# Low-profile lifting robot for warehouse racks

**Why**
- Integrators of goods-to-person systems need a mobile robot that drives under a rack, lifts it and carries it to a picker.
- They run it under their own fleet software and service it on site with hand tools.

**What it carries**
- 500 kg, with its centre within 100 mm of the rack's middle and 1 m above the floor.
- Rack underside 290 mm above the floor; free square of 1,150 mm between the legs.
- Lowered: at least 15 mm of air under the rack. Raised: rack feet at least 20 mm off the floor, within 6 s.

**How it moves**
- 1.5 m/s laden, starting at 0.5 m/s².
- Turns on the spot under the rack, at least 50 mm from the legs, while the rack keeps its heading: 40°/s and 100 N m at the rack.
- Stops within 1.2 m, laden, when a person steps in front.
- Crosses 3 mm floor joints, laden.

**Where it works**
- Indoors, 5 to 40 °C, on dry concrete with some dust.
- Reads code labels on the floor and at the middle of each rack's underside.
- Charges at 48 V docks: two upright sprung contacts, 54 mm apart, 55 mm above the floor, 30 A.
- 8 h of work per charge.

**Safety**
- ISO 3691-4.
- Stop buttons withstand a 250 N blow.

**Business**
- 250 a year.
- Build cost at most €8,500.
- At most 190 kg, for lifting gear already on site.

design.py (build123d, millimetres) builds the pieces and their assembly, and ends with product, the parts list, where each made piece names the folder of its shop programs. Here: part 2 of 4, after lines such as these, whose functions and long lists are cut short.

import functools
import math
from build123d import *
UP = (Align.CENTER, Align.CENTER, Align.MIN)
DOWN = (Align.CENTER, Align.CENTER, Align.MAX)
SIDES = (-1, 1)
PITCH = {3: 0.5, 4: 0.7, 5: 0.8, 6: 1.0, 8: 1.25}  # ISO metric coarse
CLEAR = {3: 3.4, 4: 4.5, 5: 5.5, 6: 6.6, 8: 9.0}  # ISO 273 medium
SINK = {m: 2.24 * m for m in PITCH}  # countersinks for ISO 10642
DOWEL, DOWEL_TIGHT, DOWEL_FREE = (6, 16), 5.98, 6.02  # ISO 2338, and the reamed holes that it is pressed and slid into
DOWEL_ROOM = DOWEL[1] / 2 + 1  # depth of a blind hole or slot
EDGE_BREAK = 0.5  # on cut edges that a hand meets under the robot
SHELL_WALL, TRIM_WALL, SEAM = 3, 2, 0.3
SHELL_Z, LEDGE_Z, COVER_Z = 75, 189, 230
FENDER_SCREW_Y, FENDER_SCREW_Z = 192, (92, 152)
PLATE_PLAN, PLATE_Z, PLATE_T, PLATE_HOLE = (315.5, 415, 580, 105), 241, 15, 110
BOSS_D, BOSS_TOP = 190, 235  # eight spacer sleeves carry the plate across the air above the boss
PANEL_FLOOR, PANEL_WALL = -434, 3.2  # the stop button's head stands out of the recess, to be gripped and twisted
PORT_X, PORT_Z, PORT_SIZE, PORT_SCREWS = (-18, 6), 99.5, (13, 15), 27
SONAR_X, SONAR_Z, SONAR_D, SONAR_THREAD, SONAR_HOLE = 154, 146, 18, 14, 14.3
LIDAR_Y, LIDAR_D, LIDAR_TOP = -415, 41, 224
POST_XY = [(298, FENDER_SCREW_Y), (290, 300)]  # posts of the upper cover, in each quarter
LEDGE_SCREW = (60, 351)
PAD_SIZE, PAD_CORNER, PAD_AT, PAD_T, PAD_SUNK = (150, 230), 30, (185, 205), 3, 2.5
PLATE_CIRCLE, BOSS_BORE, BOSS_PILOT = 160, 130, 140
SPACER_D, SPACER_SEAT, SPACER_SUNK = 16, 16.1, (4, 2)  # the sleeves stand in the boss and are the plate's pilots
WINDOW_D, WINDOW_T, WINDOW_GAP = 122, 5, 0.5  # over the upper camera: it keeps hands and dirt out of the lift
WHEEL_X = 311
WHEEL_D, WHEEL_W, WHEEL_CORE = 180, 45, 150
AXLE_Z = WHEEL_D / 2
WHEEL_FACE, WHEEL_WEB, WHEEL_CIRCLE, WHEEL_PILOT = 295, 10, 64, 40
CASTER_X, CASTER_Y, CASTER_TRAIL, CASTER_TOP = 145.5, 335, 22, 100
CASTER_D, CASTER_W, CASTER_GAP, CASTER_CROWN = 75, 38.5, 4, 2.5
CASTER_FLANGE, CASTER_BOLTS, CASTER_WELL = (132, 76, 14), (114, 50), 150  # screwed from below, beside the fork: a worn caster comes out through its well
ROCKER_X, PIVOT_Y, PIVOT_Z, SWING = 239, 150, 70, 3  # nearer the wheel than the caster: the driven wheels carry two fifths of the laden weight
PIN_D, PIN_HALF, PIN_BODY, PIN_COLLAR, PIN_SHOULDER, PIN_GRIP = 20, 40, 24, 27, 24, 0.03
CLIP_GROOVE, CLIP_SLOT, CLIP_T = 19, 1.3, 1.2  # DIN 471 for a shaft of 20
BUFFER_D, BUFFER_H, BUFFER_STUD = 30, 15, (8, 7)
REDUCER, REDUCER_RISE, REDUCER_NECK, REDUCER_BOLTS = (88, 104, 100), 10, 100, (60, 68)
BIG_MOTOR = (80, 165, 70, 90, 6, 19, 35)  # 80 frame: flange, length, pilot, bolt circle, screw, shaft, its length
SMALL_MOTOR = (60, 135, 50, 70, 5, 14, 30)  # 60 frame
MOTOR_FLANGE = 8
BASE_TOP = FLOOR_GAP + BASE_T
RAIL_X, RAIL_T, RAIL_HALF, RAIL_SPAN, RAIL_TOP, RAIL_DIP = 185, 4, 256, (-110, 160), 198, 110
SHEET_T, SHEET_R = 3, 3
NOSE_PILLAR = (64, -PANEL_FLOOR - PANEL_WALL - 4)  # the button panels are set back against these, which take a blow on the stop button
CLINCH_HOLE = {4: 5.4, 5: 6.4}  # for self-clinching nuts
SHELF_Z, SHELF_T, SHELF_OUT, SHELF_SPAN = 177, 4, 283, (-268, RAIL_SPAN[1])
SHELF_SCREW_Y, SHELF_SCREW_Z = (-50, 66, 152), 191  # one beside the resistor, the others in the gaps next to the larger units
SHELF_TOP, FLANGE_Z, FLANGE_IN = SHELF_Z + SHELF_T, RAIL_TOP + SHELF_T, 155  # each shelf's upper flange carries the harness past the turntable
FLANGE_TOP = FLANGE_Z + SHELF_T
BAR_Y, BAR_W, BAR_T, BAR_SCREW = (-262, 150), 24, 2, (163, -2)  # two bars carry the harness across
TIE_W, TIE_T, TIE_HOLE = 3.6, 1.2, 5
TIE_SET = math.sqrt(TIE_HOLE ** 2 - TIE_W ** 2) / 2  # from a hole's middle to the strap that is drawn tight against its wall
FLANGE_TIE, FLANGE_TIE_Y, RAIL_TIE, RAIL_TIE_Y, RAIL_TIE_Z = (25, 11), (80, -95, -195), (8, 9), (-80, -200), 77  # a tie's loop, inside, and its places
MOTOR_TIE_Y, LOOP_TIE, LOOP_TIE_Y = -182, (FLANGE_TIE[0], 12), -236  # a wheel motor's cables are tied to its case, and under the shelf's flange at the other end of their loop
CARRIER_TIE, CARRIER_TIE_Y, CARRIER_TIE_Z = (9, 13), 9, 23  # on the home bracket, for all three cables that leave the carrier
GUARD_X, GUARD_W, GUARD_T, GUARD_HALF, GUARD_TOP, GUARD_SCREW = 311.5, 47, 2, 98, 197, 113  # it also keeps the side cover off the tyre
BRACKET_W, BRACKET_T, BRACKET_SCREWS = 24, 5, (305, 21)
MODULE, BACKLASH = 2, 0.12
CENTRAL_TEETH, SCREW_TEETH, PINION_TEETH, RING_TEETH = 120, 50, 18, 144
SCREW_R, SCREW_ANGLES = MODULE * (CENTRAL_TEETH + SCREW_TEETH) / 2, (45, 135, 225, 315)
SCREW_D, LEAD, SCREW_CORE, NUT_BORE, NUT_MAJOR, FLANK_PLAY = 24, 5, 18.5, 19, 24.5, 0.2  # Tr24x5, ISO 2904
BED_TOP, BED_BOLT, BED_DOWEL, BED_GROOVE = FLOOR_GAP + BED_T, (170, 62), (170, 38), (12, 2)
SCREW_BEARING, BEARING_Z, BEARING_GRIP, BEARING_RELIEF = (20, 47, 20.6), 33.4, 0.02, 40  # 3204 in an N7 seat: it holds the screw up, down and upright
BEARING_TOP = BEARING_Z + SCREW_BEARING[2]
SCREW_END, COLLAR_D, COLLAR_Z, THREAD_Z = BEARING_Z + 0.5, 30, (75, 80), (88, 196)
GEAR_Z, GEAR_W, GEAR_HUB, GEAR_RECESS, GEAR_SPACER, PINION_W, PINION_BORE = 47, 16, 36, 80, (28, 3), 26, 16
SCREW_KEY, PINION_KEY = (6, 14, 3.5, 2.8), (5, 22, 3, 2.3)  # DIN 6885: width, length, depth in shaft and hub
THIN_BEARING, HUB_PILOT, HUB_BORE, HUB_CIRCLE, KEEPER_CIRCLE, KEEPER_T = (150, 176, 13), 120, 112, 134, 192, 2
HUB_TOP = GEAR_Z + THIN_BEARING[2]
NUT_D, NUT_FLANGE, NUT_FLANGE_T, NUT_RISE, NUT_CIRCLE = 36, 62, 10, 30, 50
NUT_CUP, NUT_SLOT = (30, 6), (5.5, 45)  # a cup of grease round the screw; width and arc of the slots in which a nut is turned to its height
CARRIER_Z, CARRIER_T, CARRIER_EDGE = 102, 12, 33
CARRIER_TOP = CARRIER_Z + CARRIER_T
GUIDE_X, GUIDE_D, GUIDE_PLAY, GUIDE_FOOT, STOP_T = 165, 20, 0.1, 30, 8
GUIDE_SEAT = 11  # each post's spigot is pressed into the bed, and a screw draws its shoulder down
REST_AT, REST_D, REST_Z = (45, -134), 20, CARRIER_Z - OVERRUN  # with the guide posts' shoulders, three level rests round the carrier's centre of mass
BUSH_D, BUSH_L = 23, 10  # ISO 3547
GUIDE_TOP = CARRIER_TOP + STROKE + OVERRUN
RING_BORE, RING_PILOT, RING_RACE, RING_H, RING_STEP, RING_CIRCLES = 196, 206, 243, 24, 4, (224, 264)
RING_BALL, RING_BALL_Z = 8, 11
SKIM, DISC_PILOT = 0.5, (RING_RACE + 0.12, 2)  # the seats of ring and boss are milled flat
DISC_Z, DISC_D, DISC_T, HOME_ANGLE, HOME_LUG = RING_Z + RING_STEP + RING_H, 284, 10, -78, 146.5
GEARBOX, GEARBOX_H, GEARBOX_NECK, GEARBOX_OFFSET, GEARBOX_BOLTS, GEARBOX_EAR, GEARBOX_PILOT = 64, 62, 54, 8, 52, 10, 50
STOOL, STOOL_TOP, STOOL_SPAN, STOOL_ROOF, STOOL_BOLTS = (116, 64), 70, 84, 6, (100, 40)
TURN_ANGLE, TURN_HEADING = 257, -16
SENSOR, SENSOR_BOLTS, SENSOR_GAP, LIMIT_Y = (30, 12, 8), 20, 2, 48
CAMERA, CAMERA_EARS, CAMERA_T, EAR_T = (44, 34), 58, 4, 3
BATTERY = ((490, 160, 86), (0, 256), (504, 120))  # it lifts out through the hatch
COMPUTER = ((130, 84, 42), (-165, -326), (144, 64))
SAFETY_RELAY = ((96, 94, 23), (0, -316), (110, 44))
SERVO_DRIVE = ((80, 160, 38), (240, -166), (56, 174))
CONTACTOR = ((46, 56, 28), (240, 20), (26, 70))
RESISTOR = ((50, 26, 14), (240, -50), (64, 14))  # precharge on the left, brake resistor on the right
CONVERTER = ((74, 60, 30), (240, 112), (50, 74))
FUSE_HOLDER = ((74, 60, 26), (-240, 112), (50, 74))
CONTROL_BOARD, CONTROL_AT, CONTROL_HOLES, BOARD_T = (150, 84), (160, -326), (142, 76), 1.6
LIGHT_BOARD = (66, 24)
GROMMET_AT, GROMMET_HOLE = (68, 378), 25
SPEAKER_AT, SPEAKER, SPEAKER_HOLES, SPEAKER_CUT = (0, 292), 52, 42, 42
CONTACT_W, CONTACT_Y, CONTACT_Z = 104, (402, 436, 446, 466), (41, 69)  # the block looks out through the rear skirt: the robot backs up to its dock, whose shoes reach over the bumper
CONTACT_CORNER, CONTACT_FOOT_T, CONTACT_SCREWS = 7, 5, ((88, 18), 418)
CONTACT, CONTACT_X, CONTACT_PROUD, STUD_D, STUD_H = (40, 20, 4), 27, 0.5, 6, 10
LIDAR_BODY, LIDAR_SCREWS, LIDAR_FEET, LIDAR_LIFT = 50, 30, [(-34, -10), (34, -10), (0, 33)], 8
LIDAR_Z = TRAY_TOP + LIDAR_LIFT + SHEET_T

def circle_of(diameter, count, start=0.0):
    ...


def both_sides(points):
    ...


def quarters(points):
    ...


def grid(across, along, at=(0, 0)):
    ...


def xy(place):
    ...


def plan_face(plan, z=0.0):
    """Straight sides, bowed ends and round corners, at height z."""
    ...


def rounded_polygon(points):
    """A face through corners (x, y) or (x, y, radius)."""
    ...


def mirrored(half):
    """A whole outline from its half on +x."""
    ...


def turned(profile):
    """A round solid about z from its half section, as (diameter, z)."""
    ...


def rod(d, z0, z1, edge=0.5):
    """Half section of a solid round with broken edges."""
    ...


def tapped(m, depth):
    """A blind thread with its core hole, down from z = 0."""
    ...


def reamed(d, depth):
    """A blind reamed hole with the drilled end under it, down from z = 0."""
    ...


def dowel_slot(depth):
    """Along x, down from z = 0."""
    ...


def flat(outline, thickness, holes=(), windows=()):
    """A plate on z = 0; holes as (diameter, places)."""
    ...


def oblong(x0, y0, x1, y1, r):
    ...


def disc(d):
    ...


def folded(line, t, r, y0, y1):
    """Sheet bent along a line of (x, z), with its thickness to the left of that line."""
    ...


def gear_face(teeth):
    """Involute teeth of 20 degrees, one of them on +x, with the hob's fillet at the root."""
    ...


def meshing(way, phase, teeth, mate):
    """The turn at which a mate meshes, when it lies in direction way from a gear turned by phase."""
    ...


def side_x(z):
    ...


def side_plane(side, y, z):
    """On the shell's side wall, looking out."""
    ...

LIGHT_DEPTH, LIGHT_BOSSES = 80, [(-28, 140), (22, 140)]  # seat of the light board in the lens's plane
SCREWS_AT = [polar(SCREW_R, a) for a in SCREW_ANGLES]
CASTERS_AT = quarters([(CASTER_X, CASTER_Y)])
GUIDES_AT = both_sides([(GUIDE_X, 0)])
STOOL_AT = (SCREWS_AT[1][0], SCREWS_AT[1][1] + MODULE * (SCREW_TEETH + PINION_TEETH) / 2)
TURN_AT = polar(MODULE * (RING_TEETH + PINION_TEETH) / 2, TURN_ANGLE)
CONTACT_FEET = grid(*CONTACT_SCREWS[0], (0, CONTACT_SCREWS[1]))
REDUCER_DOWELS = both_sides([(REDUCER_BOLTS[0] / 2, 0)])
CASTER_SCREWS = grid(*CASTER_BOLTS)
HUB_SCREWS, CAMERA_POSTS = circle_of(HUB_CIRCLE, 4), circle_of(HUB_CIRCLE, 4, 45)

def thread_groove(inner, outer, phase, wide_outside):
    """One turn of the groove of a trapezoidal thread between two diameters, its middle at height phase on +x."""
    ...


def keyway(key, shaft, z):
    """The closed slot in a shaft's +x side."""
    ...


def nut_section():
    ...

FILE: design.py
NUT_HOLES = circle_of(NUT_CIRCLE, round(360 / NUT_SLOT[1]), 45)  # however the nut stands, one lies under each slot


def make_lift_nut():
    with BuildPart() as nut:
        add(turned(nut_section()))
        with Locations(NUT_HOLES):
            Hole(2.5, depth=200)
        groove = thread_groove(NUT_BORE - 1, NUT_MAJOR, LEAD / 2, False)
        for turn in range((CARRIER_Z - NUT_FLANGE_T) // LEAD - 1, (CARRIER_Z + NUT_RISE) // LEAD + 1):
            add(Pos(0, 0, turn * LEAD) * groove, mode=Mode.SUBTRACT, clean=False)
    return nut.part


def tip_of(teeth):
    return MODULE * (teeth + 2)


def toothed(section, teeth, z0, z1, key=None, bore=0):
    """A turned blank with hobbed teeth, and a keyway on +x."""
    with BuildPart() as gear:
        add(turned([(min(d, MODULE * (teeth - 3)), z) for d, z in section]))
        with BuildSketch(Plane.XY.offset(z0)):
            add(gear_face(teeth))
            Circle(MODULE * (teeth - 3) / 2, mode=Mode.SUBTRACT)
        extrude(amount=z1 - z0, dir=(0, 0, 1))
        if key:
            Box(bore / 2 + key[3], key[0], 400, align=(Align.MIN, Align.CENTER, Align.CENTER), mode=Mode.SUBTRACT)
    return gear.part


def screw_gear_section():
    bore, seat, top, tip = PIN_D + 0.02, BEARING_TOP + GEAR_SPACER[1], COLLAR_Z[0], tip_of(SCREW_TEETH)
    return [(bore + 1, seat), (GEAR_RECESS, seat), (GEAR_RECESS, GEAR_Z), (tip, GEAR_Z), (tip, GEAR_Z + GEAR_W), (GEAR_HUB, GEAR_Z + GEAR_W), (GEAR_HUB, top - 1), (GEAR_HUB - 2, top),
            (bore + 1.6, top), (bore, top - 0.8), (bore, seat + 0.5)]


def make_screw_gear():
    return toothed(screw_gear_section(), SCREW_TEETH, GEAR_Z, GEAR_Z + GEAR_W, SCREW_KEY, PIN_D)


def pinion_section():
    bore, tip = PINION_BORE + 0.02, tip_of(PINION_TEETH)
    return [(bore + 1, 0), (tip, 0), (tip, PINION_W), (bore + 1, PINION_W), (bore, PINION_W - 0.5), (bore, 0.5)]


def make_pinion():
    return toothed(pinion_section(), PINION_TEETH, 0, PINION_W, PINION_KEY, PINION_BORE)


GEAR_LIP, HUB_SHOULDER = THIN_BEARING[1] - 6, THIN_BEARING[0] + 6
KEEPER_SCREWS = circle_of(KEEPER_CIRCLE, 4)


def central_gear_section():
    bore, tip = THIN_BEARING[1], tip_of(CENTRAL_TEETH)
    return [(bore + 1, GEAR_Z), (tip, GEAR_Z), (tip, GEAR_Z + GEAR_W), (GEAR_LIP, GEAR_Z + GEAR_W), (GEAR_LIP, HUB_TOP), (bore, HUB_TOP), (bore, GEAR_Z + 0.5)]


def make_central_gear():
    with BuildPart() as gear:
        add(toothed(central_gear_section(), CENTRAL_TEETH, GEAR_Z, GEAR_Z + GEAR_W))
        with Locations(KEEPER_SCREWS):
            Hole(2, depth=100)
    return gear.part


def make_keeper_ring():
    return flat(disc(KEEPER_CIRCLE + 14), KEEPER_T, [(GEAR_LIP, [(0, 0)]), (CLEAR[4], KEEPER_SCREWS)])


def gear_hub_section():
    foot, pilot, seat, edge = BED_TOP - 10, HUB_PILOT - 0.06, THIN_BEARING[0], EDGE_BREAK
    shoulder = [(HUB_SHOULDER - 2 * edge, BED_TOP), (HUB_SHOULDER, BED_TOP + edge), (HUB_SHOULDER, GEAR_Z - edge), (HUB_SHOULDER - 2 * edge, GEAR_Z)]
    return [(HUB_BORE + 2 * edge, foot), (pilot - 1.6, foot), (pilot, foot + 0.8), (pilot, BED_TOP), *shoulder, (seat, GEAR_Z), (seat, HUB_TOP - 0.8), (seat - 1.6, HUB_TOP),
            (HUB_BORE + 2 * edge, HUB_TOP), (HUB_BORE, HUB_TOP - edge), (HUB_BORE, foot + edge)]


def make_gear_hub():
    with BuildPart() as hub:
        add(turned(gear_hub_section()))
        with Locations((0, 0, HUB_TOP)):
            with Locations(HUB_SCREWS):
                CounterSinkHole(CLEAR[5] / 2, SINK[5] / 2, counter_sink_angle=90)
            with Locations(CAMERA_POSTS):
                add(tapped(5, 10), mode=Mode.SUBTRACT)
    return hub.part


def make_clamp_ring():
    return flat(disc(HUB_SHOULDER), SHEET_T, [(HUB_BORE, [(0, 0)]), (CLEAR[5], CAMERA_POSTS)])


CAMERA_SCREWS = circle_of(CAMERA_EARS, 4)


def make_camera_plate():
    half = CAMERA_POSTS[0][0] + 9
    return flat(oblong(-half, -half, half, half, 9), CAMERA_T, [(CLEAR[5], CAMERA_POSTS), (4, CAMERA_SCREWS)])


GUIDE_END = BED_TOP - GUIDE_SEAT + 0.5


def guide_section():
    shoulder, d, spigot = REST_Z, GUIDE_D - GUIDE_PLAY, GUIDE_D + PIN_GRIP
    return [(0, GUIDE_END), (spigot - 1, GUIDE_END), (spigot, GUIDE_END + 1), (spigot, BED_TOP), (GUIDE_FOOT, BED_TOP), (GUIDE_FOOT, shoulder), (d, shoulder), (d, GUIDE_TOP - 1), (d - 2, GUIDE_TOP), (0, GUIDE_TOP)]


def make_guide_post():
    with BuildPart() as post:
        add(turned(guide_section()))
        with Locations(Pos(0, 0, GUIDE_TOP), Location((0, 0, GUIDE_END), (180, 0, 0))):
            add(tapped(8, 16), mode=Mode.SUBTRACT)
    return post.part


def make_rest_post():
    with BuildPart() as post:
        add(turned(rod(REST_D, BED_TOP, REST_Z)))
        with Locations(Location((0, 0, BED_TOP), (180, 0, 0))):
            add(tapped(8, 16), mode=Mode.SUBTRACT)
    return post.part


def make_stop_washer():
    """It ends the stroke on a guide post, and clamps bearing and gear on a lift screw."""
    with BuildPart() as washer:
        Cylinder(GUIDE_FOOT / 2, STOP_T, align=UP)
        with Locations((0, 0, STOP_T)):
            CounterSinkHole(CLEAR[8] / 2, SINK[8] / 2, counter_sink_angle=90)
    return washer.part


GEARBOX_SCREWS = grid(GEARBOX_BOLTS, GEARBOX_BOLTS)


def make_motor_stool():
    """A bridge over the lift's pinion; z = 0 is its top."""
    height = STOOL_TOP - BED_TOP
    with BuildPart() as stool:
        Box(*STOOL, height, align=DOWN)
        with Locations((0, 0, -STOOL_ROOF)):
            Box(STOOL_SPAN, STOOL[1], height, align=DOWN, mode=Mode.SUBTRACT)
        CounterSinkHole(GEARBOX_PILOT / 2, GEARBOX_PILOT / 2 + 0.5, counter_sink_angle=90)
        with Locations(GEARBOX_SCREWS):
            Hole(2.5)
        with Locations(grid(*STOOL_BOLTS)):
            CounterSinkHole(CLEAR[6] / 2, SINK[6] / 2, counter_sink_angle=90)
    return stool.part


TURN_BOX = Location((*TURN_AT, CARRIER_Z), (0, 0, TURN_HEADING))
LIFT_BOX = Location((*STOOL_AT, STOOL_TOP), (180, 0, 0))
HOME = Rot(0, 0, HOME_ANGLE) * Pos(HOME_LUG + SENSOR_GAP + SENSOR[2], 0, CARRIER_TOP)
HOME_FEET, HOME_Z = [(15, s * 8) for s in SIDES], DISC_Z + 7 - CARRIER_TOP
NUTS = [Location((x, y, 0), (0, 0, a)) for (x, y), a in zip(SCREWS_AT, SCREW_ANGLES)]
NUT_SCREWS = [xy(p * Pos(*h)) for p in NUTS for h in NUT_HOLES[::2]]
RING_SCREWS, DISC_SCREWS = (circle_of(d, 8, 22.5) for d in RING_CIRCLES)
CARRIER_TAPS = {8: RING_SCREWS, 5: [xy(TURN_BOX * Pos(*p)) for p in GEARBOX_SCREWS], 4: [xy(HOME * Pos(*p)) for p in HOME_FEET]}
CARRIER_BORES = [(RING_PILOT, [(0, 0)]), (GEARBOX_PILOT, [TURN_AT]), (BUSH_D, GUIDES_AT)]


def carrier_outline():
    edge, lug, flag = SCREWS_AT[0][0] + CARRIER_EDGE, GUIDE_X + 17, RAIL_X - SENSOR[2] - SENSOR_GAP
    return rounded_polygon([(edge, -edge, CARRIER_EDGE), (edge, -36, 10), (lug, -14, 12), (lug, 16, 10), (flag, 26, 10), (flag, LIMIT_Y + 16, 6), (edge, LIMIT_Y + 34, 10),
                            (edge, edge, CARRIER_EDGE), (-edge, edge, CARRIER_EDGE), (-edge, 36, 10), (-lug, 14, 12), (-lug, -14, 12), (-edge, -36, 10),
                            (-edge, -edge, CARRIER_EDGE), (-92, -edge, 10), (-72, -202, 20), (-4, -202, 20), (62, -186, 12), (76, -edge, 10)])


def nut_slots(width):
    """One round each of the nuts' screws."""
    with BuildSketch() as slots:
        with Locations(SCREWS_AT):
            with PolarLocations(0, 4):
                SlotArc(Edge.make_circle(NUT_CIRCLE / 2, start_angle=-NUT_SLOT[1] / 2, end_angle=NUT_SLOT[1] / 2), width)
    return slots.faces()


def carrier_blank():
    return flat(carrier_outline(), CARRIER_T, [*CARRIER_BORES, (NUT_D + 0.6, SCREWS_AT), *CARRIER_TAPS.items()])


def make_lift_carrier():
    with BuildPart() as carrier:
        add(carrier_blank())
        extrude(nut_slots(NUT_SLOT[0]), amount=CARRIER_T, dir=(0, 0, 1), mode=Mode.SUBTRACT)
        with Locations((0, 0, CARRIER_T)):
            Cylinder(RING_RACE / 2 + 2, SKIM, align=DOWN, mode=Mode.SUBTRACT)
    return carrier.part


HOME_W, HOME_REACH = 34, 52
HOME_LINE = [(0, HOME_Z + 9), (0, 0), (HOME_REACH, 0), (HOME_REACH, CARRIER_TIE_Z + 17)]
HOME_TIE_HOLES = [(e * CARRIER_TIE_Y, CARRIER_TIE_Z + s * (CARRIER_TIE[1] / 2 + TIE_SET)) for e in SIDES for s in SIDES]


def make_home_bracket():
    """Its inner leg carries the home sensor; the carrier's cables are tied to the outer one."""
    with BuildPart() as bracket:
        add(folded(HOME_LINE, SHEET_T, SHEET_R, -HOME_W / 2, HOME_W / 2))
        with Locations(HOME_FEET):
            Hole(CLEAR[4] / 2)
        with Locations([Location((0, s * SENSOR_BOLTS / 2, HOME_Z), (0, 90, 0)) for s in SIDES]):
            Hole(1.5, depth=10)
        with Locations([Location((HOME_REACH, y, z), (0, 90, 0)) for y, z in HOME_TIE_HOLES]):
            Hole(TIE_HOLE / 2, depth=10)
    return bracket.part


# ======== Turntable

BOSS_SCREWS, PLATE_SCREWS = circle_of(PLATE_CIRCLE, 8), circle_of(PLATE_CIRCLE, 8, 22.5)
BOSS_Z, SPACER_Z = DISC_Z + DISC_T - SKIM, (BOSS_TOP - SPACER_SUNK[0], PLATE_Z + SPACER_SUNK[1])


def disc_outline():
    with BuildSketch() as outline:
        Circle(DISC_D / 2)
        with Locations(Rot(0, 0, HOME_ANGLE)):  # the lug that the home sensor finds
            add(oblong(0, -6, HOME_LUG, 6, 2))
    return outline.sketch


def make_turntable_disc():
    with BuildPart() as plate:
        extrude(disc_outline(), amount=DISC_T, dir=(0, 0, 1))
        Cylinder(DISC_PILOT[0] / 2, DISC_PILOT[1], align=DOWN)  # it enters the slewing ring's gear
        with Locations((0, 0, DISC_T)):
            CounterBoreHole(BOSS_PILOT / 2, BOSS_D / 2 + 1, SKIM)
            with Locations(BOSS_SCREWS):
                Hole(CLEAR[8] / 2)
            with Locations(DISC_SCREWS):
                CounterSinkHole(CLEAR[8] / 2, SINK[8] / 2, counter_sink_angle=90)
    return plate.part


def boss_section():
    foot, pilot = BOSS_Z - 5, BOSS_PILOT - 0.08
    return [(BOSS_BORE, foot), (pilot - 1.6, foot), (pilot, foot + 0.8), (pilot, BOSS_Z), (BOSS_D - 1, BOSS_Z), (BOSS_D, BOSS_Z + 0.5), (BOSS_D, BOSS_TOP - 0.5), (BOSS_D - 1, BOSS_TOP),
            (BOSS_BORE + 2, BOSS_TOP), (BOSS_BORE, BOSS_TOP - 1)]


def make_central_boss():
    with BuildPart() as boss:
        add(turned(boss_section()))
        with Locations([(x, y, BOSS_TOP) for x, y in PLATE_SCREWS]):
            Cylinder(SPACER_SEAT / 2, SPACER_SUNK[0], align=DOWN, mode=Mode.SUBTRACT)
        with Locations([Pos(x, y, SPACER_Z[0]) for x, y in PLATE_SCREWS], [Location((x, y, BOSS_Z), (180, 0, 0)) for x, y in BOSS_SCREWS]):
            add(tapped(8, 18), mode=Mode.SUBTRACT)
    return boss.part


def pad_outline(grow=0.0):
    x, y = PAD_SIZE[0] / 2 + grow, PAD_SIZE[1] / 2 + grow
    return oblong(-x, -y, x, y, PAD_CORNER + grow)


def make_load_plate():
    with BuildPart() as plate:
        add(flat(plan_face(PLATE_PLAN), PLATE_T))
        with Locations((0, 0, PLATE_T)):
            CounterBoreHole(PLATE_HOLE / 2, WINDOW_D / 2 + WINDOW_GAP, WINDOW_T + WINDOW_GAP)
        levels = plate.edges().group_by(Axis.Z)
        chamfer(levels[0] + levels[-1], 1)
        with BuildSketch(Plane.XY.offset(PLATE_T)):
            with Locations(quarters([PAD_AT])):
                add(pad_outline(0.5))
        extrude(amount=-PAD_SUNK, mode=Mode.SUBTRACT)
        with Locations([(x, y, PLATE_T) for x, y in PLATE_SCREWS]):
            CounterSinkHole(CLEAR[8] / 2, SINK[8] / 2, counter_sink_angle=90)
        with Locations(PLATE_SCREWS):
            Cylinder(SPACER_SEAT / 2, SPACER_SUNK[1], align=UP, mode=Mode.SUBTRACT)
    return plate.part


def make_camera_window():
    return flat(disc(WINDOW_D), WINDOW_T)


def make_plate_pad():
    return flat(pad_outline(), PAD_T)


# ======== Trays, shelves and brackets

def feet_of(unit, side=1):
    _, (x, y), screws = unit
    return grid(*screws, (side * x, y))


def tray_outline(end, inner):
    nose = [(68, 442, 10), (100, 412, 20), (130, 400, 20), (240, 378, 30), (POST_XY[1][0] + 12, 305, 10)]
    return rounded_polygon([(x, end * y, r) for x, y, r in mirrored(nose + inner)])


def tray_holes(end):
    lidar = [(-end * x, -end * (LIDAR_Y + y)) for x, y in LIDAR_FEET]
    return both_sides([(x, end * y) for x, y in (POST_XY[1], NOSE_PILLAR)]), both_sides([(LEDGE_SCREW[0], end * LEDGE_SCREW[1])]) + lidar


FRONT_NUTS = {5: tray_holes(-1)[1], 4: feet_of(COMPUTER) + feet_of(SAFETY_RELAY)}
REAR_NUTS = {5: tray_holes(1)[1] + feet_of(BATTERY)}
BOARD_POSTS = grid(*CONTROL_HOLES, CONTROL_AT)


def tray_cuts(end, nuts):
    return [(CLEAR[5], tray_holes(end)[0]), (GROMMET_HOLE, both_sides([(GROMMET_AT[0], end * GROMMET_AT[1])])), *((CLINCH_HOLE[m], places) for m, places in nuts.items())]


def make_electronics_tray():
    inner = [(POST_XY[1][0] + 12, 278, 6), (FLANGE_IN - 10, 278, 6), (FLANGE_IN - 10, RAIL_HALF - 5, 6)]
    return flat(tray_outline(-1, inner), SHEET_T, [*tray_cuts(-1, FRONT_NUTS), (3, BOARD_POSTS)])


def make_battery_tray():
    inner = [(POST_XY[1][0] + 12, 278, 6), (283, 262, 10), (283, 176, 6)]
    windows = [oblong(x - 75, y0, x + 75, y0 + 46, 12) for x in (-88, 88) for y0 in (194, 272)]
    return flat(tray_outline(1, inner), SHEET_T, tray_cuts(1, REAR_NUTS), windows)


def shelf_line(side):
    return [(side * x, z) for x, z in [(FLANGE_IN, FLANGE_Z), (RAIL_X + RAIL_T, FLANGE_Z), (RAIL_X + RAIL_T, SHELF_Z), (SHELF_OUT, SHELF_Z)]][::side]


def shelf_taps(side):
    return feet_of(SERVO_DRIVE, side) + feet_of(CONTACTOR, side) + feet_of(CONVERTER, side) + feet_of(RESISTOR, side)


BARS = [Pos(0, y, FLANGE_TOP) * Rot(0, 0, turn) for y, turn in zip(BAR_Y, (180, 0))]
BAR_SCREWS = [xy(p * Pos(*hole)) for p in BARS for hole in both_sides([BAR_SCREW])]


def flange_holes(side):
    """Those tapped for the cable bars, and those for the ties."""
    return [(x, y) for x, y in BAR_SCREWS if side * x > 0], [(side * (FLANGE_IN + FLANGE_TIE[0] + TIE_SET), y) for y in (*FLANGE_TIE_Y, LOOP_TIE_Y)]


def shelf(side):
    taps, ties = flange_holes(side)
    with BuildPart() as part:
        add(folded(shelf_line(side), SHELF_T, SHELF_T, *SHELF_SPAN))
        with Locations([(x, y, SHELF_Z) for x, y in shelf_taps(side) + taps]):
            Hole(2)
        with Locations([(x, y, FLANGE_Z) for x, y in ties]):
            Hole(TIE_HOLE / 2)
        with Locations([Location((side * RAIL_X, y, SHELF_SCREW_Z), (0, 90, 0)) for y in SHELF_SCREW_Y]):
            Hole(CLEAR[4] / 2)
    return part.part


def make_left_shelf():
    return shelf(-1)


def make_right_shelf():
    return shelf(1)


def make_cable_bar():
    x, y = BAR_SCREW
    outline = rounded_polygon(mirrored([(x - 20, 0, 6), (x - 9, y - 8, 4), (x + 9, y - 8, 4), (x + 9, BAR_W, 4)]))
    return flat(outline, BAR_T, [(CLEAR[4], both_sides([BAR_SCREW]))])


GUARD_LINE = mirrored([(42, GUARD_TOP), (GUARD_HALF, 141), (GUARD_HALF, BASE_TOP), (GUARD_SCREW + 9, BASE_TOP)])
GUARD_LINE = GUARD_LINE[4:] + GUARD_LINE[:4]


def make_wheel_guard():
    with BuildPart() as guard:
        add(folded(GUARD_LINE, GUARD_T, GUARD_T, -GUARD_W / 2, GUARD_W / 2))
        with Locations([(s * GUARD_SCREW, 0, BASE_TOP) for s in SIDES]):
            Hole(CLEAR[5] / 2, depth=10)
    return guard.part


BRACKET_LINE = [(BRACKET_SCREWS[0] - 10, BASE_TOP), *((side_x(z) - SHELL_WALL, z) for z in (BASE_TOP, LEDGE_Z - SHELL_WALL)), (POST_XY[0][0] - 10, LEDGE_Z - SHELL_WALL)]


def make_side_bracket():
    x, y = BRACKET_SCREWS
    with BuildPart() as bracket:
        add(folded(BRACKET_LINE, BRACKET_T, BRACKET_T, -BRACKET_W / 2, BRACKET_W / 2))
        with BuildSketch(Plane.XY.offset(BASE_TOP)):
            add(oblong(x - 10, -y - 9, x + 10, y + 9, 4))
            with Locations([(x, s * y) for s in SIDES]):
                Circle(CLEAR[5] / 2, mode=Mode.SUBTRACT)
        extrude(amount=BRACKET_T)
        with Locations(Pos(POST_XY[0][0], 0, LEDGE_Z), [side_plane(1, 0, z) for z in FENDER_SCREW_Z]):
            Hole(2.5, depth=10)
    return bracket.part


LIDAR_HOLES = both_sides([(LIDAR_SCREWS / 2, 0)])


def make_lidar_plate():
    outline = rounded_polygon(mirrored([(43, -25, 8), (43, 0, 8), (12, 42, 8)]))
    return flat(outline, SHEET_T, [(CLEAR[5], LIDAR_FEET), (CLEAR[4], LIDAR_HOLES)])


# ======== Circuit boards

LIGHT_HOLES = both_sides([((LIGHT_BOSSES[1][0] - LIGHT_BOSSES[0][0]) / 2, 0)])


def make_control_board():
    x, y = CONTROL_BOARD[0] / 2, CONTROL_BOARD[1] / 2
    return flat(oblong(-x, -y, x, y, 0), BOARD_T, [(3.2, grid(*CONTROL_HOLES))])


def make_light_board():
    x, y = LIGHT_BOARD[0] / 2, LIGHT_BOARD[1] / 2
    return flat(oblong(-x, -y, x, y, 0), BOARD_T, [(3.2, LIGHT_HOLES)])


# ======== Bought: fasteners and bearings, to their standards

def screw(m, length, head, socket, sunk=0.0):
    """A socket screw from its head's half section; the shank points down."""
    top, tip = max(z for _, z in head), 0.6 * PITCH[m]
    with BuildPart() as part:
        add(turned([(0, -length), (m - 2 * tip, -length), (m, tip - length), (m, -sunk), *head, (0, top)]))
        with BuildSketch(Plane.XY.offset(top)):
            RegularPolygon(socket / 2, 6, major_radius=False)
        extrude(amount=-0.38 * m, mode=Mode.SUBTRACT)
    return part.part


SMALL_KEY = {3: 2, 4: 2.5, 5: 3, 6: 4, 8: 5}

def make_cap_screw(m, length):  # ISO 4762
    d = {3: 5.5, 4: 7, 5: 8.5, 6: 10, 8: 13}[m]
    return screw(m, length, [(d, 0), (d, 0.9 * m), (d - 0.2 * m, m)], {3: 2.5, 4: 3, 5: 4, 6: 5, 8: 6}[m])


def make_button_screw(m, length):  # ISO 7380
    d, h = {3: 5.7, 4: 7.6, 5: 9.5, 6: 10.5, 8: 14}[m], 0.55 * m
    return screw(m, length, [(d, 0), (d, 0.15 * h), (0.9 * d, 0.4 * h), (0.7 * d, 0.78 * h), (0.46 * d, h)], SMALL_KEY[m])


def make_sunk_screw(m, length):  # ISO 10642
    return screw(m, length, [(SINK[m], 0)], SMALL_KEY[m], (SINK[m] - m) / 2)


def make_tapping_screw():  # pan head, 2.9 x 9.5
    with BuildPart() as part:
        add(turned([(0, -9.5), (0.6, -9.5), (2.9, -7.2), (2.9, 0), (5.5, 0), (5.5, 1.4), (3.6, 2.4), (0, 2.4)]))
        with Locations(Pos(0, 0, 2.4), Location((0, 0, 2.4), (0, 0, 90))):
            Box(3, 0.7, 2.6, mode=Mode.SUBTRACT)
    return part.part


STUD, STANDOFF_DEPTH = {3: 6, 5: 8}, {3: 7, 5: 10}


def make_standoff(m, length):
    with BuildPart() as part:
        with BuildSketch():
            RegularPolygon({3: 5.5, 5: 8}[m] / 2, 6, major_radius=False)
        extrude(amount=length)
        Cylinder(m / 2, STUD[m], align=DOWN)
        with Locations((0, 0, length)):
            Cylinder(m / 2, STANDOFF_DEPTH[m], align=DOWN, mode=Mode.SUBTRACT)
    return part.part


def make_spacer(bore, d, length):
    with BuildPart() as part:
        Cylinder(d / 2, length, align=UP)
        Hole(bore / 2)
    return part.part


def make_dowel():  # ISO 2338
    return turned(rod(DOWEL[0], 0, DOWEL[1], 0.6))


def make_circlip():  # DIN 471, 20 x 1.2
    with BuildPart() as clip:
        with BuildSketch():
            with Locations((0, 0.5)):
                Circle(CLIP_GROOVE / 2 + 2.1)
            with Locations((0, -10)):
                RectangleRounded(11.6, 5.6, 1.5)
            Circle(CLIP_GROOVE / 2, mode=Mode.SUBTRACT)
            Rectangle(3.6, 20, align=(Align.CENTER, Align.MAX), mode=Mode.SUBTRACT)
            with Locations((-3.8, -10.8), (3.8, -10.8)):
                Circle(1, mode=Mode.SUBTRACT)
        extrude(amount=CLIP_T)
    return clip.part


def make_key(key):
    width, length, _, _ = key
    with BuildPart() as part:
        with BuildSketch():
            SlotOverall(length, width)
        extrude(amount=width)
    return part.part


def make_inner_ring(bearing, shoulder):
    bore, _, width = bearing
    return turned([(bore + 0.6, 0), (shoulder, 0), (shoulder, width), (bore + 0.6, width), (bore, width - 0.3), (bore, 0.3)])


def make_outer_ring(bearing, shoulder):
    """With its balls and seals, which lie back from the faces."""
    _, outside, width = bearing
    lip, inner = outside - 0.6 * (outside - shoulder) / 1.4, shoulder + 0.2
    return turned([(inner, 0.5), (lip, 0.5), (lip, 0), (outside - 0.6, 0), (outside, 0.3), (outside, width - 0.3), (outside - 0.6, width), (lip, width), (lip, width - 0.5), (inner, width - 0.5)])


def make_slewing_inner():
    """With its row of balls."""
    with BuildPart() as inner:
        add(turned([(RING_BORE, -4), (RING_PILOT - 1.7, -4), (RING_PILOT - 0.1, -3.2), (RING_PILOT - 0.1, 0), (RING_RACE, 0), (RING_RACE, RING_H), (RING_BORE, RING_H)]))
        with Locations([(x, y, RING_H) for x, y in RING_SCREWS]):
            CounterBoreHole(CLEAR[8] / 2, 7, 9)
        with Locations((0, 0, RING_BALL_Z)):
            Torus(RING_RACE / 2 + 0.05, RING_BALL / 2)
    return inner.part


def make_slewing_gear():
    with BuildPart() as outer:
        with BuildSketch(Plane.XY.offset(RING_STEP)):
            add(gear_face(RING_TEETH))
            Circle(RING_RACE / 2 + 0.1, mode=Mode.SUBTRACT)
            with Locations(DISC_SCREWS):
                Circle(4, mode=Mode.SUBTRACT)
        extrude(amount=RING_H, dir=(0, 0, 1))
        with Locations((0, 0, RING_BALL_Z)):
            Torus(RING_RACE / 2 + 0.05, RING_BALL / 2 + 0.05, mode=Mode.SUBTRACT)
    return outer.part


def make_clinch_nut(m):
    """Its shank is pressed into the sheet below z = 0."""
    d = {4: 7.9, 5: 8.7}[m]
    return turned([(m, -0.9), (CLINCH_HOLE[m], -0.9), (CLINCH_HOLE[m], 0), (d, 0), (d, 2), (m, 2)])


def make_tie(loop):
    """Drawn round a bundle that runs along z, with its head on +y."""
    width, height = loop
    with BuildPart() as tie:
        with BuildSketch():
            RectangleRounded(width + 2 * TIE_T, height + 2 * TIE_T, 1.5 * TIE_T)
            Rectangle(width, height, mode=Mode.SUBTRACT)
        extrude(amount=TIE_W / 2, both=True)
        with Locations((0, height / 2, 0)):
            Box(6.4, 4.6, 6.2, align=(Align.CENTER, Align.MIN, Align.CENTER))
    return tie.part


def make_motor_tie():
    """Drawn round a wheel motor and the two cables on its top, with its head on +x."""
    half, flat_half = BIG_MOTOR[0] / 2, motor_screws(BIG_MOTOR)[0][0] - BIG_MOTOR[4] - 0.5
    corners = [(half, flat_half), (flat_half, half), (3, half + 8), (-3, half + 8), (-17, half + 5), (-flat_half, half), (-half, flat_half),
               (-half, -flat_half), (-flat_half, -half), (flat_half, -half), (half, -flat_half)]
    with BuildPart() as tie:
        with BuildSketch():
            inside = Polygon(*corners, align=None)
            offset(amount=TIE_T)
            add(inside, mode=Mode.SUBTRACT)
        extrude(amount=TIE_W / 2, both=True)
        with Locations((half, 0, 0)):
            Box(4.6, 6.4, 6.2, align=(Align.MIN, Align.CENTER, Align.CENTER))
    return tie.part


def make_grommet():
    flange, bore = GROMMET_HOLE + 6, GROMMET_HOLE - 6
    return turned([(bore, -2), (flange - 2, -2), (flange, 0), (GROMMET_HOLE, 0), (GROMMET_HOLE, SHEET_T), (flange, SHEET_T), (flange - 2, SHEET_T + 2), (bore, SHEET_T + 2)])


def make_buffer():
    stud, length = BUFFER_STUD
    return turned([(0, -length), (stud, -length), (stud, 0), (BUFFER_D, 0), (BUFFER_D, BUFFER_H - 0.4), (BUFFER_D - 0.8, BUFFER_H), (0, BUFFER_H)])


# ======== Bought: motors, reducers, wheels and casters

MOTOR_KEY = {19: 6, 14: 5}  # DIN 6885


def motor_screws(motor):
    return circle_of(motor[3], 4, 45)


def rotor_section(motor, play=0.0):
    """Shaft and magnet drum; with play, their room in the case."""
    side, length, *_, shaft, tip = motor
    d, drum, front, back, tail = shaft + play, 0.55 * side + 6 * play, play - 0.12 * length, -0.5 * length - play, -0.8 * length - play
    return [(0, tail), (d, tail), (d, back), (drum, back), (drum, front), (d, front), (d, tip - 0.5), (d - 1, tip), (0, tip)]


def make_motor_case(motor):
    """Flange on z = 0, shaft toward +z, plugs on +y."""
    side, length, pilot, _, m, _, _ = motor
    with BuildPart() as case:
        with BuildSketch():
            RectangleRounded(side, side, 4)
        extrude(amount=-length)
        with BuildSketch(Plane.XY.offset(-MOTOR_FLANGE)):  # room for the screws along the corners
            with Locations([(x + math.copysign(4, x), y + math.copysign(4, y)) for x, y in motor_screws(motor)]):
                RectangleRounded(2 * m + 9, 2 * m + 9, m)
        extrude(amount=-length, mode=Mode.SUBTRACT)
        for joint in (0.55, 0.82):  # stator, brake and encoder housings
            with BuildSketch(Plane.XY.offset(-joint * length)):
                Rectangle(side + 2, side + 2)
                Rectangle(side - 1.6, side - 1.6, mode=Mode.SUBTRACT)
            extrude(amount=1, mode=Mode.SUBTRACT)
        Cylinder(pilot / 2 - 0.02, 2.5, align=UP)
        with Locations([(0, side / 2, -z * length) for z in (0.68, 0.91)]):
            Box(22, 22, 16)
        with Locations(motor_screws(motor)):
            Hole(CLEAR[m] / 2)
        add(turned(rotor_section(motor, 0.1)), mode=Mode.SUBTRACT)
    return case.part


def make_motor_shaft(motor):
    """With its key."""
    shaft, length = motor[5:]
    with BuildPart() as rotor:
        add(turned(rotor_section(motor)))
        with BuildSketch(Plane.YZ):
            with Locations((0, length - 13)):
                SlotOverall(20, MOTOR_KEY[shaft], rotation=90)
        extrude(amount=shaft / 2 + 0.4 * MOTOR_KEY[shaft])
    return rotor.part


def sleeve_section(sleeve, play=0.0):
    """The outside of a reducer's input, with the collar that its bearing holds."""
    d, reach = sleeve[0] + play, sleeve[1] + play
    return [(d, 0 if play else 5), (d, 12 - play), (d + 8, 12 - play), (d + 8, 18 + play), (d, 18 + play), (d, reach), (0, reach)]


def motor_adapter(motor, neck, sleeve):
    """A reducer's input end, in its motor's coordinates: flange, neck, and the rooms for pilot, sleeve and screws."""
    side, _, pilot, _, m, _, _ = motor
    with BuildPart() as end:
        with BuildSketch():
            RectangleRounded(side, side, 4)
        extrude(amount=2 * m)
        Cylinder(side / 2 - 5, neck, align=UP)
        Cylinder(pilot / 2, 3, align=UP, mode=Mode.SUBTRACT)
        with Locations(motor_screws(motor)):
            Cylinder(m / 2, 2 * m, align=UP, mode=Mode.SUBTRACT)
    return end.part, turned([(0, 0), *sleeve_section(sleeve, 0.1)])


def make_reducer_input(motor, sleeve):
    """Keyed sleeve and first pinion."""
    shaft, length = motor[5:]
    with BuildPart() as part:
        add(turned([(shaft + 1, 5), *sleeve_section(sleeve), (0, length + 2), (shaft, length + 2), (shaft, 5.5)]))
        Box(shaft / 2 + 0.46 * MOTOR_KEY[shaft], MOTOR_KEY[shaft], length, align=(Align.MIN, Align.CENTER, Align.MIN), mode=Mode.SUBTRACT)
    return part.part


WHEEL_MOTOR = Plane((0, -REDUCER_NECK, REDUCER_RISE), x_dir=(-1, 0, 0), z_dir=(0, 1, 0)).location  # on its reducer
SMALL_MOTOR_AT = Plane((GEARBOX_NECK, -GEARBOX_OFFSET, -GEARBOX_H / 2), x_dir=(0, 1, 0), z_dir=(-1, 0, 0)).location  # on its gearbox
REDUCER_SHAFT, GEARBOX_SHAFT = 60, 24
BIG_SLEEVE, SMALL_SLEEVE = (40, REDUCER_NECK - REDUCER_SHAFT / 2 - 0.3), (22, GEARBOX_NECK - GEARBOX_SHAFT / 2 - 0.3)
OUTPUT_FACE = WHEEL_FACE - ROCKER_X
WHEEL_SCREWS = circle_of(WHEEL_CIRCLE, 6)


def make_reducer_housing():
    end, room = motor_adapter(BIG_MOTOR, REDUCER_NECK - REDUCER[1] / 2 + 5, BIG_SLEEVE)
    with BuildPart() as housing:
        Box(*REDUCER)
        fillet(housing.edges().filter_by(Axis.X), 8)
        add(WHEEL_MOTOR * end)
        add(WHEEL_MOTOR * room, mode=Mode.SUBTRACT)
        Cylinder(REDUCER_SHAFT / 2 + 0.05, REDUCER[0], rotation=(0, 90, 0), mode=Mode.SUBTRACT)
        with Locations([(x, y, REDUCER[2] / 2) for x, y in grid(*REDUCER_BOLTS)]):
            Cylinder(4, 16, align=DOWN, mode=Mode.SUBTRACT)
        for (x, y), room in zip(REDUCER_DOWELS, (reamed(DOWEL_FREE, DOWEL_ROOM), dowel_slot(DOWEL_ROOM))):
            with Locations((x, y, REDUCER[2] / 2)):
                add(room, mode=Mode.SUBTRACT)
    return housing.part


def make_reducer_output():
    half, pilot = REDUCER[0] / 2, WHEEL_PILOT - 0.04
    with BuildPart() as output:
        add(turned([(0, -half), (REDUCER_SHAFT, -half), (REDUCER_SHAFT, half + 0.5), (84, half + 0.5), (84, OUTPUT_FACE), (pilot, OUTPUT_FACE), (pilot, OUTPUT_FACE + 7), (pilot - 2, OUTPUT_FACE + 8), (0, OUTPUT_FACE + 8)]))
        with Locations([(x, y, OUTPUT_FACE) for x, y in WHEEL_SCREWS]):
            Cylinder(4, OUTPUT_FACE - half - 0.5, align=DOWN, mode=Mode.SUBTRACT)
    return output.part


def make_gearbox_housing():
    """Mounting face on z = 0, output toward +z, motor toward +x."""
    end, room = motor_adapter(SMALL_MOTOR, GEARBOX_NECK - GEARBOX / 2 + 5, SMALL_SLEEVE)
    with BuildPart() as housing:
        Box(GEARBOX, GEARBOX, GEARBOX_H, align=DOWN)
        fillet(housing.edges().filter_by(Axis.Z), 4)
        with BuildSketch(Plane.XY.offset(-GEARBOX_EAR)):
            with GridLocations(GEARBOX_BOLTS + 8, GEARBOX_BOLTS + 8, 2, 2):
                RectangleRounded(19, 19, 5)
        extrude(amount=-GEARBOX_H, mode=Mode.SUBTRACT)
        with Locations(GEARBOX_SCREWS):
            Hole(CLEAR[5] / 2)
        add(SMALL_MOTOR_AT * (end & Box(200, 200, 2 * (GEARBOX_NECK - GEARBOX / 2), mode=Mode.PRIVATE)))
        add(turned(rod(GEARBOX_PILOT - 0.04, -1, 3)))
        add(SMALL_MOTOR_AT * room, mode=Mode.SUBTRACT)
        with Locations((0, 0, 3)):
            Cylinder(GEARBOX_SHAFT / 2 + 0.05, GEARBOX_H - 6, align=DOWN, mode=Mode.SUBTRACT)
    return housing.part


def make_gearbox_output(stub):
    d, tip = PINION_BORE, stub + PINION_W - 0.5
    with BuildPart() as output:
        add(turned([(0, 9.1 - GEARBOX_H), (GEARBOX_SHAFT, 9.1 - GEARBOX_H), (GEARBOX_SHAFT, 3), (20, 3), (20, stub), (d, stub), (d, tip - 0.5), (d - 1, tip), (0, tip)]))
        add(keyway(PINION_KEY, d, stub + PINION_W / 2), mode=Mode.SUBTRACT)
        with Locations((0, 0, tip)):
            Cylinder(2.5, 14, align=DOWN, mode=Mode.SUBTRACT)
    return output.part


def tyre(bore, d, width, edge):
    with BuildPart() as part:
        Cylinder(d / 2, width)
        fillet(part.edges().filter_by(GeomType.CIRCLE), edge)
        Hole(bore / 2)
    return part.part


def make_wheel_tread():
    return tyre(WHEEL_CORE, WHEEL_D, WHEEL_W, 3)


def make_wheel_centre():
    half, face, rim = WHEEL_W / 2, WHEEL_FACE - WHEEL_X, WHEEL_CORE - 14
    with BuildPart() as centre:
        add(turned([(WHEEL_PILOT, face), (rim, face), (rim, -half), (WHEEL_CORE, -half), (WHEEL_CORE, half), (rim, half), (rim - 6, face + WHEEL_WEB), (WHEEL_PILOT, face + WHEEL_WEB)]))
        with Locations(WHEEL_SCREWS):
            Hole(CLEAR[8] / 2)
    return centre.part


CASTER_PLATE, CASTER_RACE, CASTER_AXLE = 8, 14, 12  # the first two below the caster's top, the axle's diameter


def make_caster_top():
    with BuildPart() as top:
        with BuildSketch():
            RectangleRounded(*CASTER_FLANGE)
            with Locations(CASTER_SCREWS):
                Circle(CLEAR[8] / 2, mode=Mode.SUBTRACT)
        extrude(amount=-CASTER_PLATE)
        Cylinder(CASTER_FLANGE[1] / 2 - 1, CASTER_RACE, align=DOWN)
        Cylinder(10, CASTER_RACE + 6, align=DOWN)  # kingpin
    return top.part


def make_caster_fork():
    inner, axle, crown = CASTER_W + CASTER_GAP / 2 + 1, CASTER_D / 2 - CASTER_TOP, -CASTER_RACE - 6
    with BuildPart() as fork:
        with BuildSketch(Plane.YZ):
            Polygon((-28, -CASTER_RACE), (-28, crown - 4), (CASTER_TRAIL - 13.5, axle - 9.5), (CASTER_TRAIL + 16.5, axle), (34, crown - 4), (34, -CASTER_RACE), align=None)
            with Locations((CASTER_TRAIL, axle)):
                Circle(16.5)
        extrude(amount=inner + 7.5, both=True)
        with Locations((0, 0, crown)):
            Box(2 * inner, 100, 100, align=DOWN, mode=Mode.SUBTRACT)
        Hole(10.05)
        with Locations(Location((0, CASTER_TRAIL, axle), (0, 90, 0))):
            Cylinder(CASTER_AXLE / 2, 2 * inner + 2)
            Cylinder(10, CASTER_GAP - 0.4)
            with Locations([(0, 0, s * (inner - 0.4)) for s in SIDES]):
                Cylinder(10, 0.8)
    return fork.part


def make_caster_wheel():
    """With a crowned tread and round shoulders."""
    bore, crest, half = CASTER_AXLE / 2 + 0.05, CASTER_D / 2, CASTER_W / 2
    shoulder = crest - CASTER_CROWN
    with BuildPart() as wheel:
        with BuildSketch(Plane.XZ) as section:
            with BuildLine():
                Polyline((shoulder, half), (bore, half), (bore, -half), (shoulder, -half))
                ThreePointArc((shoulder, -half), (crest, 0), (shoulder, half))
            make_face()
            fillet(section.vertices().group_by(Axis.X)[-1], 6)
        revolve(axis=Axis.Z)
    return wheel.part


# ======== Bought: sensors, controls and electrics

def make_sensor():
    """Flat inductive sensor; it lies on z = 0 and looks along +z."""
    with BuildPart() as sensor:
        Box(*SENSOR, align=UP)
        fillet(sensor.edges().filter_by(Axis.Z), 1.5)
        with Locations([(s * SENSOR_BOLTS / 2, 0, SENSOR[2]) for s in SIDES]):
            CounterBoreHole(CLEAR[3] / 2, 3.2, 3)
    return sensor.part


def make_camera():
    side, height = CAMERA
    with BuildPart() as camera:
        with BuildSketch():
            RectangleRounded(side, side, 5)
        extrude(amount=height)
        with BuildSketch():
            RectangleRounded(CAMERA_EARS + 12, 16, 5)
            with Locations(both_sides([(CAMERA_EARS / 2, 0)])):
                Circle(CLEAR[4] / 2, mode=Mode.SUBTRACT)
        extrude(amount=CAMERA_T)
        add(turned([(0, height), (36, height), (36, height + 4), (20, height + 4), (20, height + 11), (16, height + 11), (16, height + 9), (0, height + 9)]))  # ring light and lens
    return camera.part


LIDAR_NECK = LEDGE_Z - SHELL_WALL - 2 - LIDAR_Z


def make_lidar_body():
    with BuildPart() as body:
        with BuildSketch():
            RectangleRounded(LIDAR_BODY, LIDAR_BODY, 4)
        extrude(amount=LIDAR_NECK)
        Cylinder(LIDAR_D / 2, LEDGE_Z + 1 - LIDAR_Z, align=UP)
        with Locations(LIDAR_HOLES):
            Cylinder(2, 8, align=UP, mode=Mode.SUBTRACT)
    return body.part


def make_lidar_window():
    return turned([(0, LEDGE_Z + 1 - LIDAR_Z), (LIDAR_D - 1, LEDGE_Z + 1 - LIDAR_Z), (LIDAR_D - 1, LIDAR_TOP - 6 - LIDAR_Z), (0, LIDAR_TOP - 6 - LIDAR_Z)])


def make_lidar_cap():
    top = LIDAR_TOP - LIDAR_Z
    with BuildPart() as cap:
        with BuildSketch(Plane.XZ):
            with BuildLine():
                Polyline((0, top), (0, top - 6), (LIDAR_D / 2, top - 6), (LIDAR_D / 2, top - 2.5))
                TangentArc((0, top), (LIDAR_D / 2, top - 2.5), tangent=(1, 0))
            make_face()
        revolve(axis=Axis.Z)
    return cap.part


def make_antenna():
    with BuildPart() as dome:
        Cylinder(LIDAR_D / 2, LEDGE_Z + 14 - LIDAR_Z, align=UP)
        fillet(dome.edges().group_by(Axis.Z)[-1], 9)
        with Locations(LIDAR_HOLES):
            Cylinder(2, 8, align=UP, mode=Mode.SUBTRACT)
    return dome.part


def make_sonar():
    return turned([(0, -22), (SONAR_THREAD - 1, -22), (SONAR_THREAD, -21.5), (SONAR_THREAD, 0), (SONAR_D, 0), (SONAR_D, 0.6), (SONAR_D - 1.6, 1.2), (0, 1.2)])


BUTTON_DEPTH, BUTTON_PLUG = 30, 7
STOP_BARREL, STOP_DEPTH, STOP_BLOCK = 13, 47, (10, 38)  # emergency stop of 22 with a head of 30


def make_stop_body():
    """Collar and threaded barrel; the panel's face is z = 0."""
    return turned([(0, -STOP_BARREL), (22, -STOP_BARREL), (22, 0), (29.5, 0), (29.5, 10), (27.5, 11), (0, 11)])


def make_stop_head():
    with BuildPart() as head:
        add(turned([(0, 11), (18, 11), (18, 20), (30, 20), (30, 39), (0, 39)]))
        fillet(head.edges().group_by(Axis.Z)[-1], 6)
    return head.part


def make_stop_contacts():
    """Two blocks on the carrier that latches onto the barrel."""
    with BuildPart() as contacts:
        with Locations((0, 0, -STOP_BARREL)):
            Box(29, STOP_BLOCK[1], 6, align=DOWN)
            with GridLocations(STOP_BLOCK[0] + 0.2, 0, 2, 1):
                Box(*STOP_BLOCK, STOP_DEPTH - STOP_BARREL, align=DOWN)
    return contacts.part


def make_push_button():
    with BuildPart() as button:
        add(turned([(0, -BUTTON_DEPTH), (19, -BUTTON_DEPTH), (19, -16), (22, -16), (22, 0), (28, 0), (28, 1.5), (25, 3), (22, 3), (22, 2.4), (21.4, 2.4), (21.4, 3.3), (0, 3.3)]))
        with Locations((0, 0, -BUTTON_DEPTH)):
            Box(14, 10, BUTTON_PLUG, align=DOWN)
    return button.part


def make_key_switch():
    """With its key."""
    with BuildPart() as switch:
        add(turned([(0, -BUTTON_DEPTH), (19, -BUTTON_DEPTH), (19, -16), (22, -16), (22, 0), (28, 0), (28, 1.5), (25, 3), (18, 3), (18, 6), (0, 6)]))
        with Locations((0, 0, -BUTTON_DEPTH)):
            Box(14, 10, BUTTON_PLUG, align=DOWN)
        with BuildSketch(Plane.YZ):
            Rectangle(8, 12, align=(Align.CENTER, Align.MIN))
            with Locations((0, 19)):
                RectangleRounded(20, 18, 7)
        extrude(amount=1.2, both=True)
    return switch.part


def make_panel_nut(thread):
    with BuildPart() as nut:
        Cylinder(thread / 2 + 3.5, 6, align=DOWN)
        with PolarLocations(thread / 2 + 3.5, 12):
            Hole(1.2)
        Hole(thread / 2)
    return nut.part


def port(mouth):
    """A flanged panel socket: it seats on the panel's back at z = 0, its nose comes through."""
    with BuildPart() as part:
        Box(17, PORT_SCREWS + 8, 8, align=DOWN)
        Box(17, 19, 24, align=DOWN)
        Box(*PORT_SIZE, PANEL_WALL + 0.5, align=UP)
        with Locations([(0, e * PORT_SCREWS / 2, 0) for e in SIDES]):
            Cylinder(1.5, 8, align=DOWN, mode=Mode.SUBTRACT)
        if mouth:
            with Locations((0, 0, PANEL_WALL + 0.5)):
                Box(*mouth, 12, align=DOWN, mode=Mode.SUBTRACT)
    return part.part


def make_network_port():
    return port((11.7, 9))  # RJ45


def make_usb_port():
    return port((5.2, 12.5))  # USB A


def make_charging_socket():
    return port((8.5, 12))  # shrouded and keyed


def make_release_switch():
    with BuildPart() as switch:
        add(port(None))
        with Locations((0, 0, PANEL_WALL + 0.5)):
            Cylinder(4.5, 2, align=UP)
    return switch.part


CONTACT_PLACES = [Plane((s * CONTACT_X, CONTACT_Y[3] + CONTACT_PROUD, sum(CONTACT_Z) / 2), x_dir=(1, 0, 0), z_dir=(0, -1, 0)).location for s in SIDES]


def make_charging_contact():
    """Its face is z = 0; a nut draws it into its block, and the stud behind takes a cable lug."""
    back = CONTACT_Y[3] + CONTACT_PROUD - CONTACT_Y[1]
    with BuildPart() as contact:
        Box(*CONTACT, align=UP)
        fillet(contact.edges().filter_by(Axis.Z), 4)
        Cylinder(STUD_D / 2, back + STUD_H, align=UP)
        with BuildSketch(Plane.XY.offset(back)):
            RegularPolygon(5, 6, major_radius=False)
        extrude(amount=STUD_H / 2)
    return contact.part


def make_contact_block():
    """Drawn in its place: a foot on the base, a nose over the bumper's rail, and a rib between the poles."""
    (toe, back, heel, face), (low, high), foot = CONTACT_Y, CONTACT_Z, BASE_TOP + CONTACT_FOOT_T
    with BuildPart() as block:
        with BuildSketch(Plane.YZ):
            Polygon((toe, BASE_TOP), (heel, BASE_TOP), (heel, low), (face, low), (face, high), (back, high), (back, foot), (toe, foot), align=None)
        extrude(amount=CONTACT_W / 2, both=True)
        fillet(block.edges().filter_by(Axis.Y).group_by(Axis.Z)[-1], CONTACT_CORNER)
        with BuildSketch(Plane.YZ):
            Polygon((toe, foot), (back, foot), (back, high), (back - STUD_H - 4, high), align=None)
        extrude(amount=3, both=True)
        with Locations([(x, y, foot) for x, y in CONTACT_FEET]):
            Hole(CLEAR[5] / 2)
        with Locations(CONTACT_PLACES):
            add(make_charging_contact(), mode=Mode.SUBTRACT)
    return block.part


def cased(unit, m=4, fins=0, plugs=(), studs=()):
    """A boxed unit on two feet; plugs as (x, y, z, size x, size y, size z); studs for cable lugs stand on its top."""
    (width, length, height), _, (across, along) = unit
    with BuildPart() as case:
        with BuildSketch():
            RectangleRounded(width, length, 6 if m > 4 else 3)
        extrude(amount=height)
        with BuildSketch():
            RectangleRounded(across + 3 * m, along + 3 * m, 3)
            with Locations(grid(across, along)):
                Circle(CLEAR[m] / 2, mode=Mode.SUBTRACT)
        extrude(amount=EAR_T)
        if fins:
            with Locations((0, 0, height)):
                with GridLocations((width - 8) / fins, 0, fins, 1):
                    Box(4, length - 12, 6, align=DOWN, mode=Mode.SUBTRACT)
        for x, y, z, *size in plugs:
            with Locations((x, y, z)):
                Box(*size)
        for x, y in studs:
            with Locations((x, y, height)):
                Cylinder(STUD_D / 2, STUD_H, align=UP)
    return case.part


def make_battery():
    """The power plug and the signal plug are on its left end, between the screws; two grips are sunk in its top."""
    width, _, height = BATTERY[0]
    with BuildPart() as battery:
        add(cased(BATTERY, 5, plugs=[(-width / 2 - 17, -4, 70, 36, 36, 16), (-width / 2 - 3, -39, 68, 10, 22, 16)]))
        with Locations([(s * (width / 2 - 50), 0, height) for s in SIDES]):
            Box(56, 100, 26, align=DOWN, mode=Mode.SUBTRACT)
            Box(12, 100, 5, align=DOWN)
    return battery.part


def make_computer():
    return cased(COMPUTER, fins=14, plugs=[(x, COMPUTER[0][1] / 2, 20, 16, 8, 14) for x in (33, 51)] + [(x, -COMPUTER[0][1] / 2, 20, 16, 8, 14) for x in (5, 27, 49)]
                 + [(7.5, 18, 42, 10, 10, 16), (COMPUTER[0][0] / 2, 16, 32, 8, 16, 10)])


def make_safety_relay():
    return cased(SAFETY_RELAY, plugs=[(s * 25, -16, SAFETY_RELAY[0][2], 12, 56, 12) for s in SIDES])


def make_servo_drive():
    return cased(SERVO_DRIVE, fins=8, plugs=[(0, e * SERVO_DRIVE[0][1] / 2, 22, 44, 12, 26) for e in SIDES])


CONTACTOR_STUDS, FUSE_STUDS = both_sides([(12, -12)]), [(-24, 18), (-24, -16), (12, -20)]  # the fuse holder's: battery plus, minus, fused plus


def make_contactor():
    return cased(CONTACTOR, plugs=[(0, -CONTACTOR[0][1] / 2, 21, 12, 16, 10)], studs=CONTACTOR_STUDS)


def make_resistor():
    return cased(RESISTOR, plugs=[(0, 4, RESISTOR[0][2], 40, 12, 10)])


def make_converter():
    return cased(CONVERTER, fins=8, plugs=[(0, e * CONVERTER[0][1] / 2, 16, 30, 10, 12) for e in SIDES])


def make_fuse_holder():
    return cased(FUSE_HOLDER, plugs=[(17, 14, 28, 34, 24, 12), (0, FUSE_HOLDER[0][1] / 2, 16, 40, 10, 12)], studs=FUSE_STUDS)


def make_speaker():
    """It lies on its flange and sounds toward -z."""
    with BuildPart() as speaker:
        add(flat(oblong(-SPEAKER / 2, -SPEAKER / 2, SPEAKER / 2, SPEAKER / 2, 5), EAR_T, [(CLEAR[3], grid(SPEAKER_HOLES, SPEAKER_HOLES))]))
        add(turned([(0, EAR_T), (48, EAR_T), (28, 18), (40, 18), (40, 32), (0, 32)]))
        add(turned([(0, 0), (SPEAKER_CUT, 0), (16, 11), (0, 8)]), mode=Mode.SUBTRACT)
    return speaker.part


# ======== Places

FLIP = Rot(180, 0, 0)
ENDS = [Rot(0, 0, 0), Rot(0, 0, 180)]  # front, rear


def on(points, z, turn=Location()):
    return [Pos(x, y, z) * turn for x, y in points]


def within(places, inner):
    return [place * p for place in places for p in inner]


def key_seat(key, shaft, z):
    return Plane.YZ.offset(shaft / 2 - key[2]).location * Pos(0, z) * Rot(0, 0, 90)


def unit_at(unit, z, side=1):
    return Pos(side * unit[1][0], unit[1][1], z)


REDUCERS = on(both_sides([(ROCKER_X, 0)]), AXLE_Z)
WHEEL_MOTORS = within(REDUCERS, [WHEEL_MOTOR])
OUTPUTS, WHEELS = ([Pos(s * x, 0, AXLE_Z) * Rot(0, 90 * s, 0) for s in SIDES] for x in (ROCKER_X, WHEEL_X))
CASTERS = on(CASTERS_AT, CASTER_TOP)
CASTER_WHEELS = [Pos(x + s * (CASTER_W + CASTER_GAP) / 2, y + CASTER_TRAIL, CASTER_D / 2) * Rot(0, 90, 0) for x, y in CASTERS_AT for s in SIDES]
SCREW_BEARINGS = on(SCREWS_AT, BEARING_Z)
STOP_WASHERS = on(GUIDES_AT, GUIDE_TOP) + on(SCREWS_AT, BEARING_Z, FLIP)
CENTRAL = Rot(0, 0, 180 / CENTRAL_TEETH)
GEARBOXES = [LIFT_BOX, TURN_BOX]
SMALL_MOTORS = [LIFT_BOX * SMALL_MOTOR_AT * Rot(0, 0, 90), TURN_BOX * SMALL_MOTOR_AT * Rot(0, 0, 180)]
LIFT_SHAFT = LIFT_BOX * Rot(0, 0, -meshing(90, SCREW_ANGLES[1], SCREW_TEETH, PINION_TEETH))
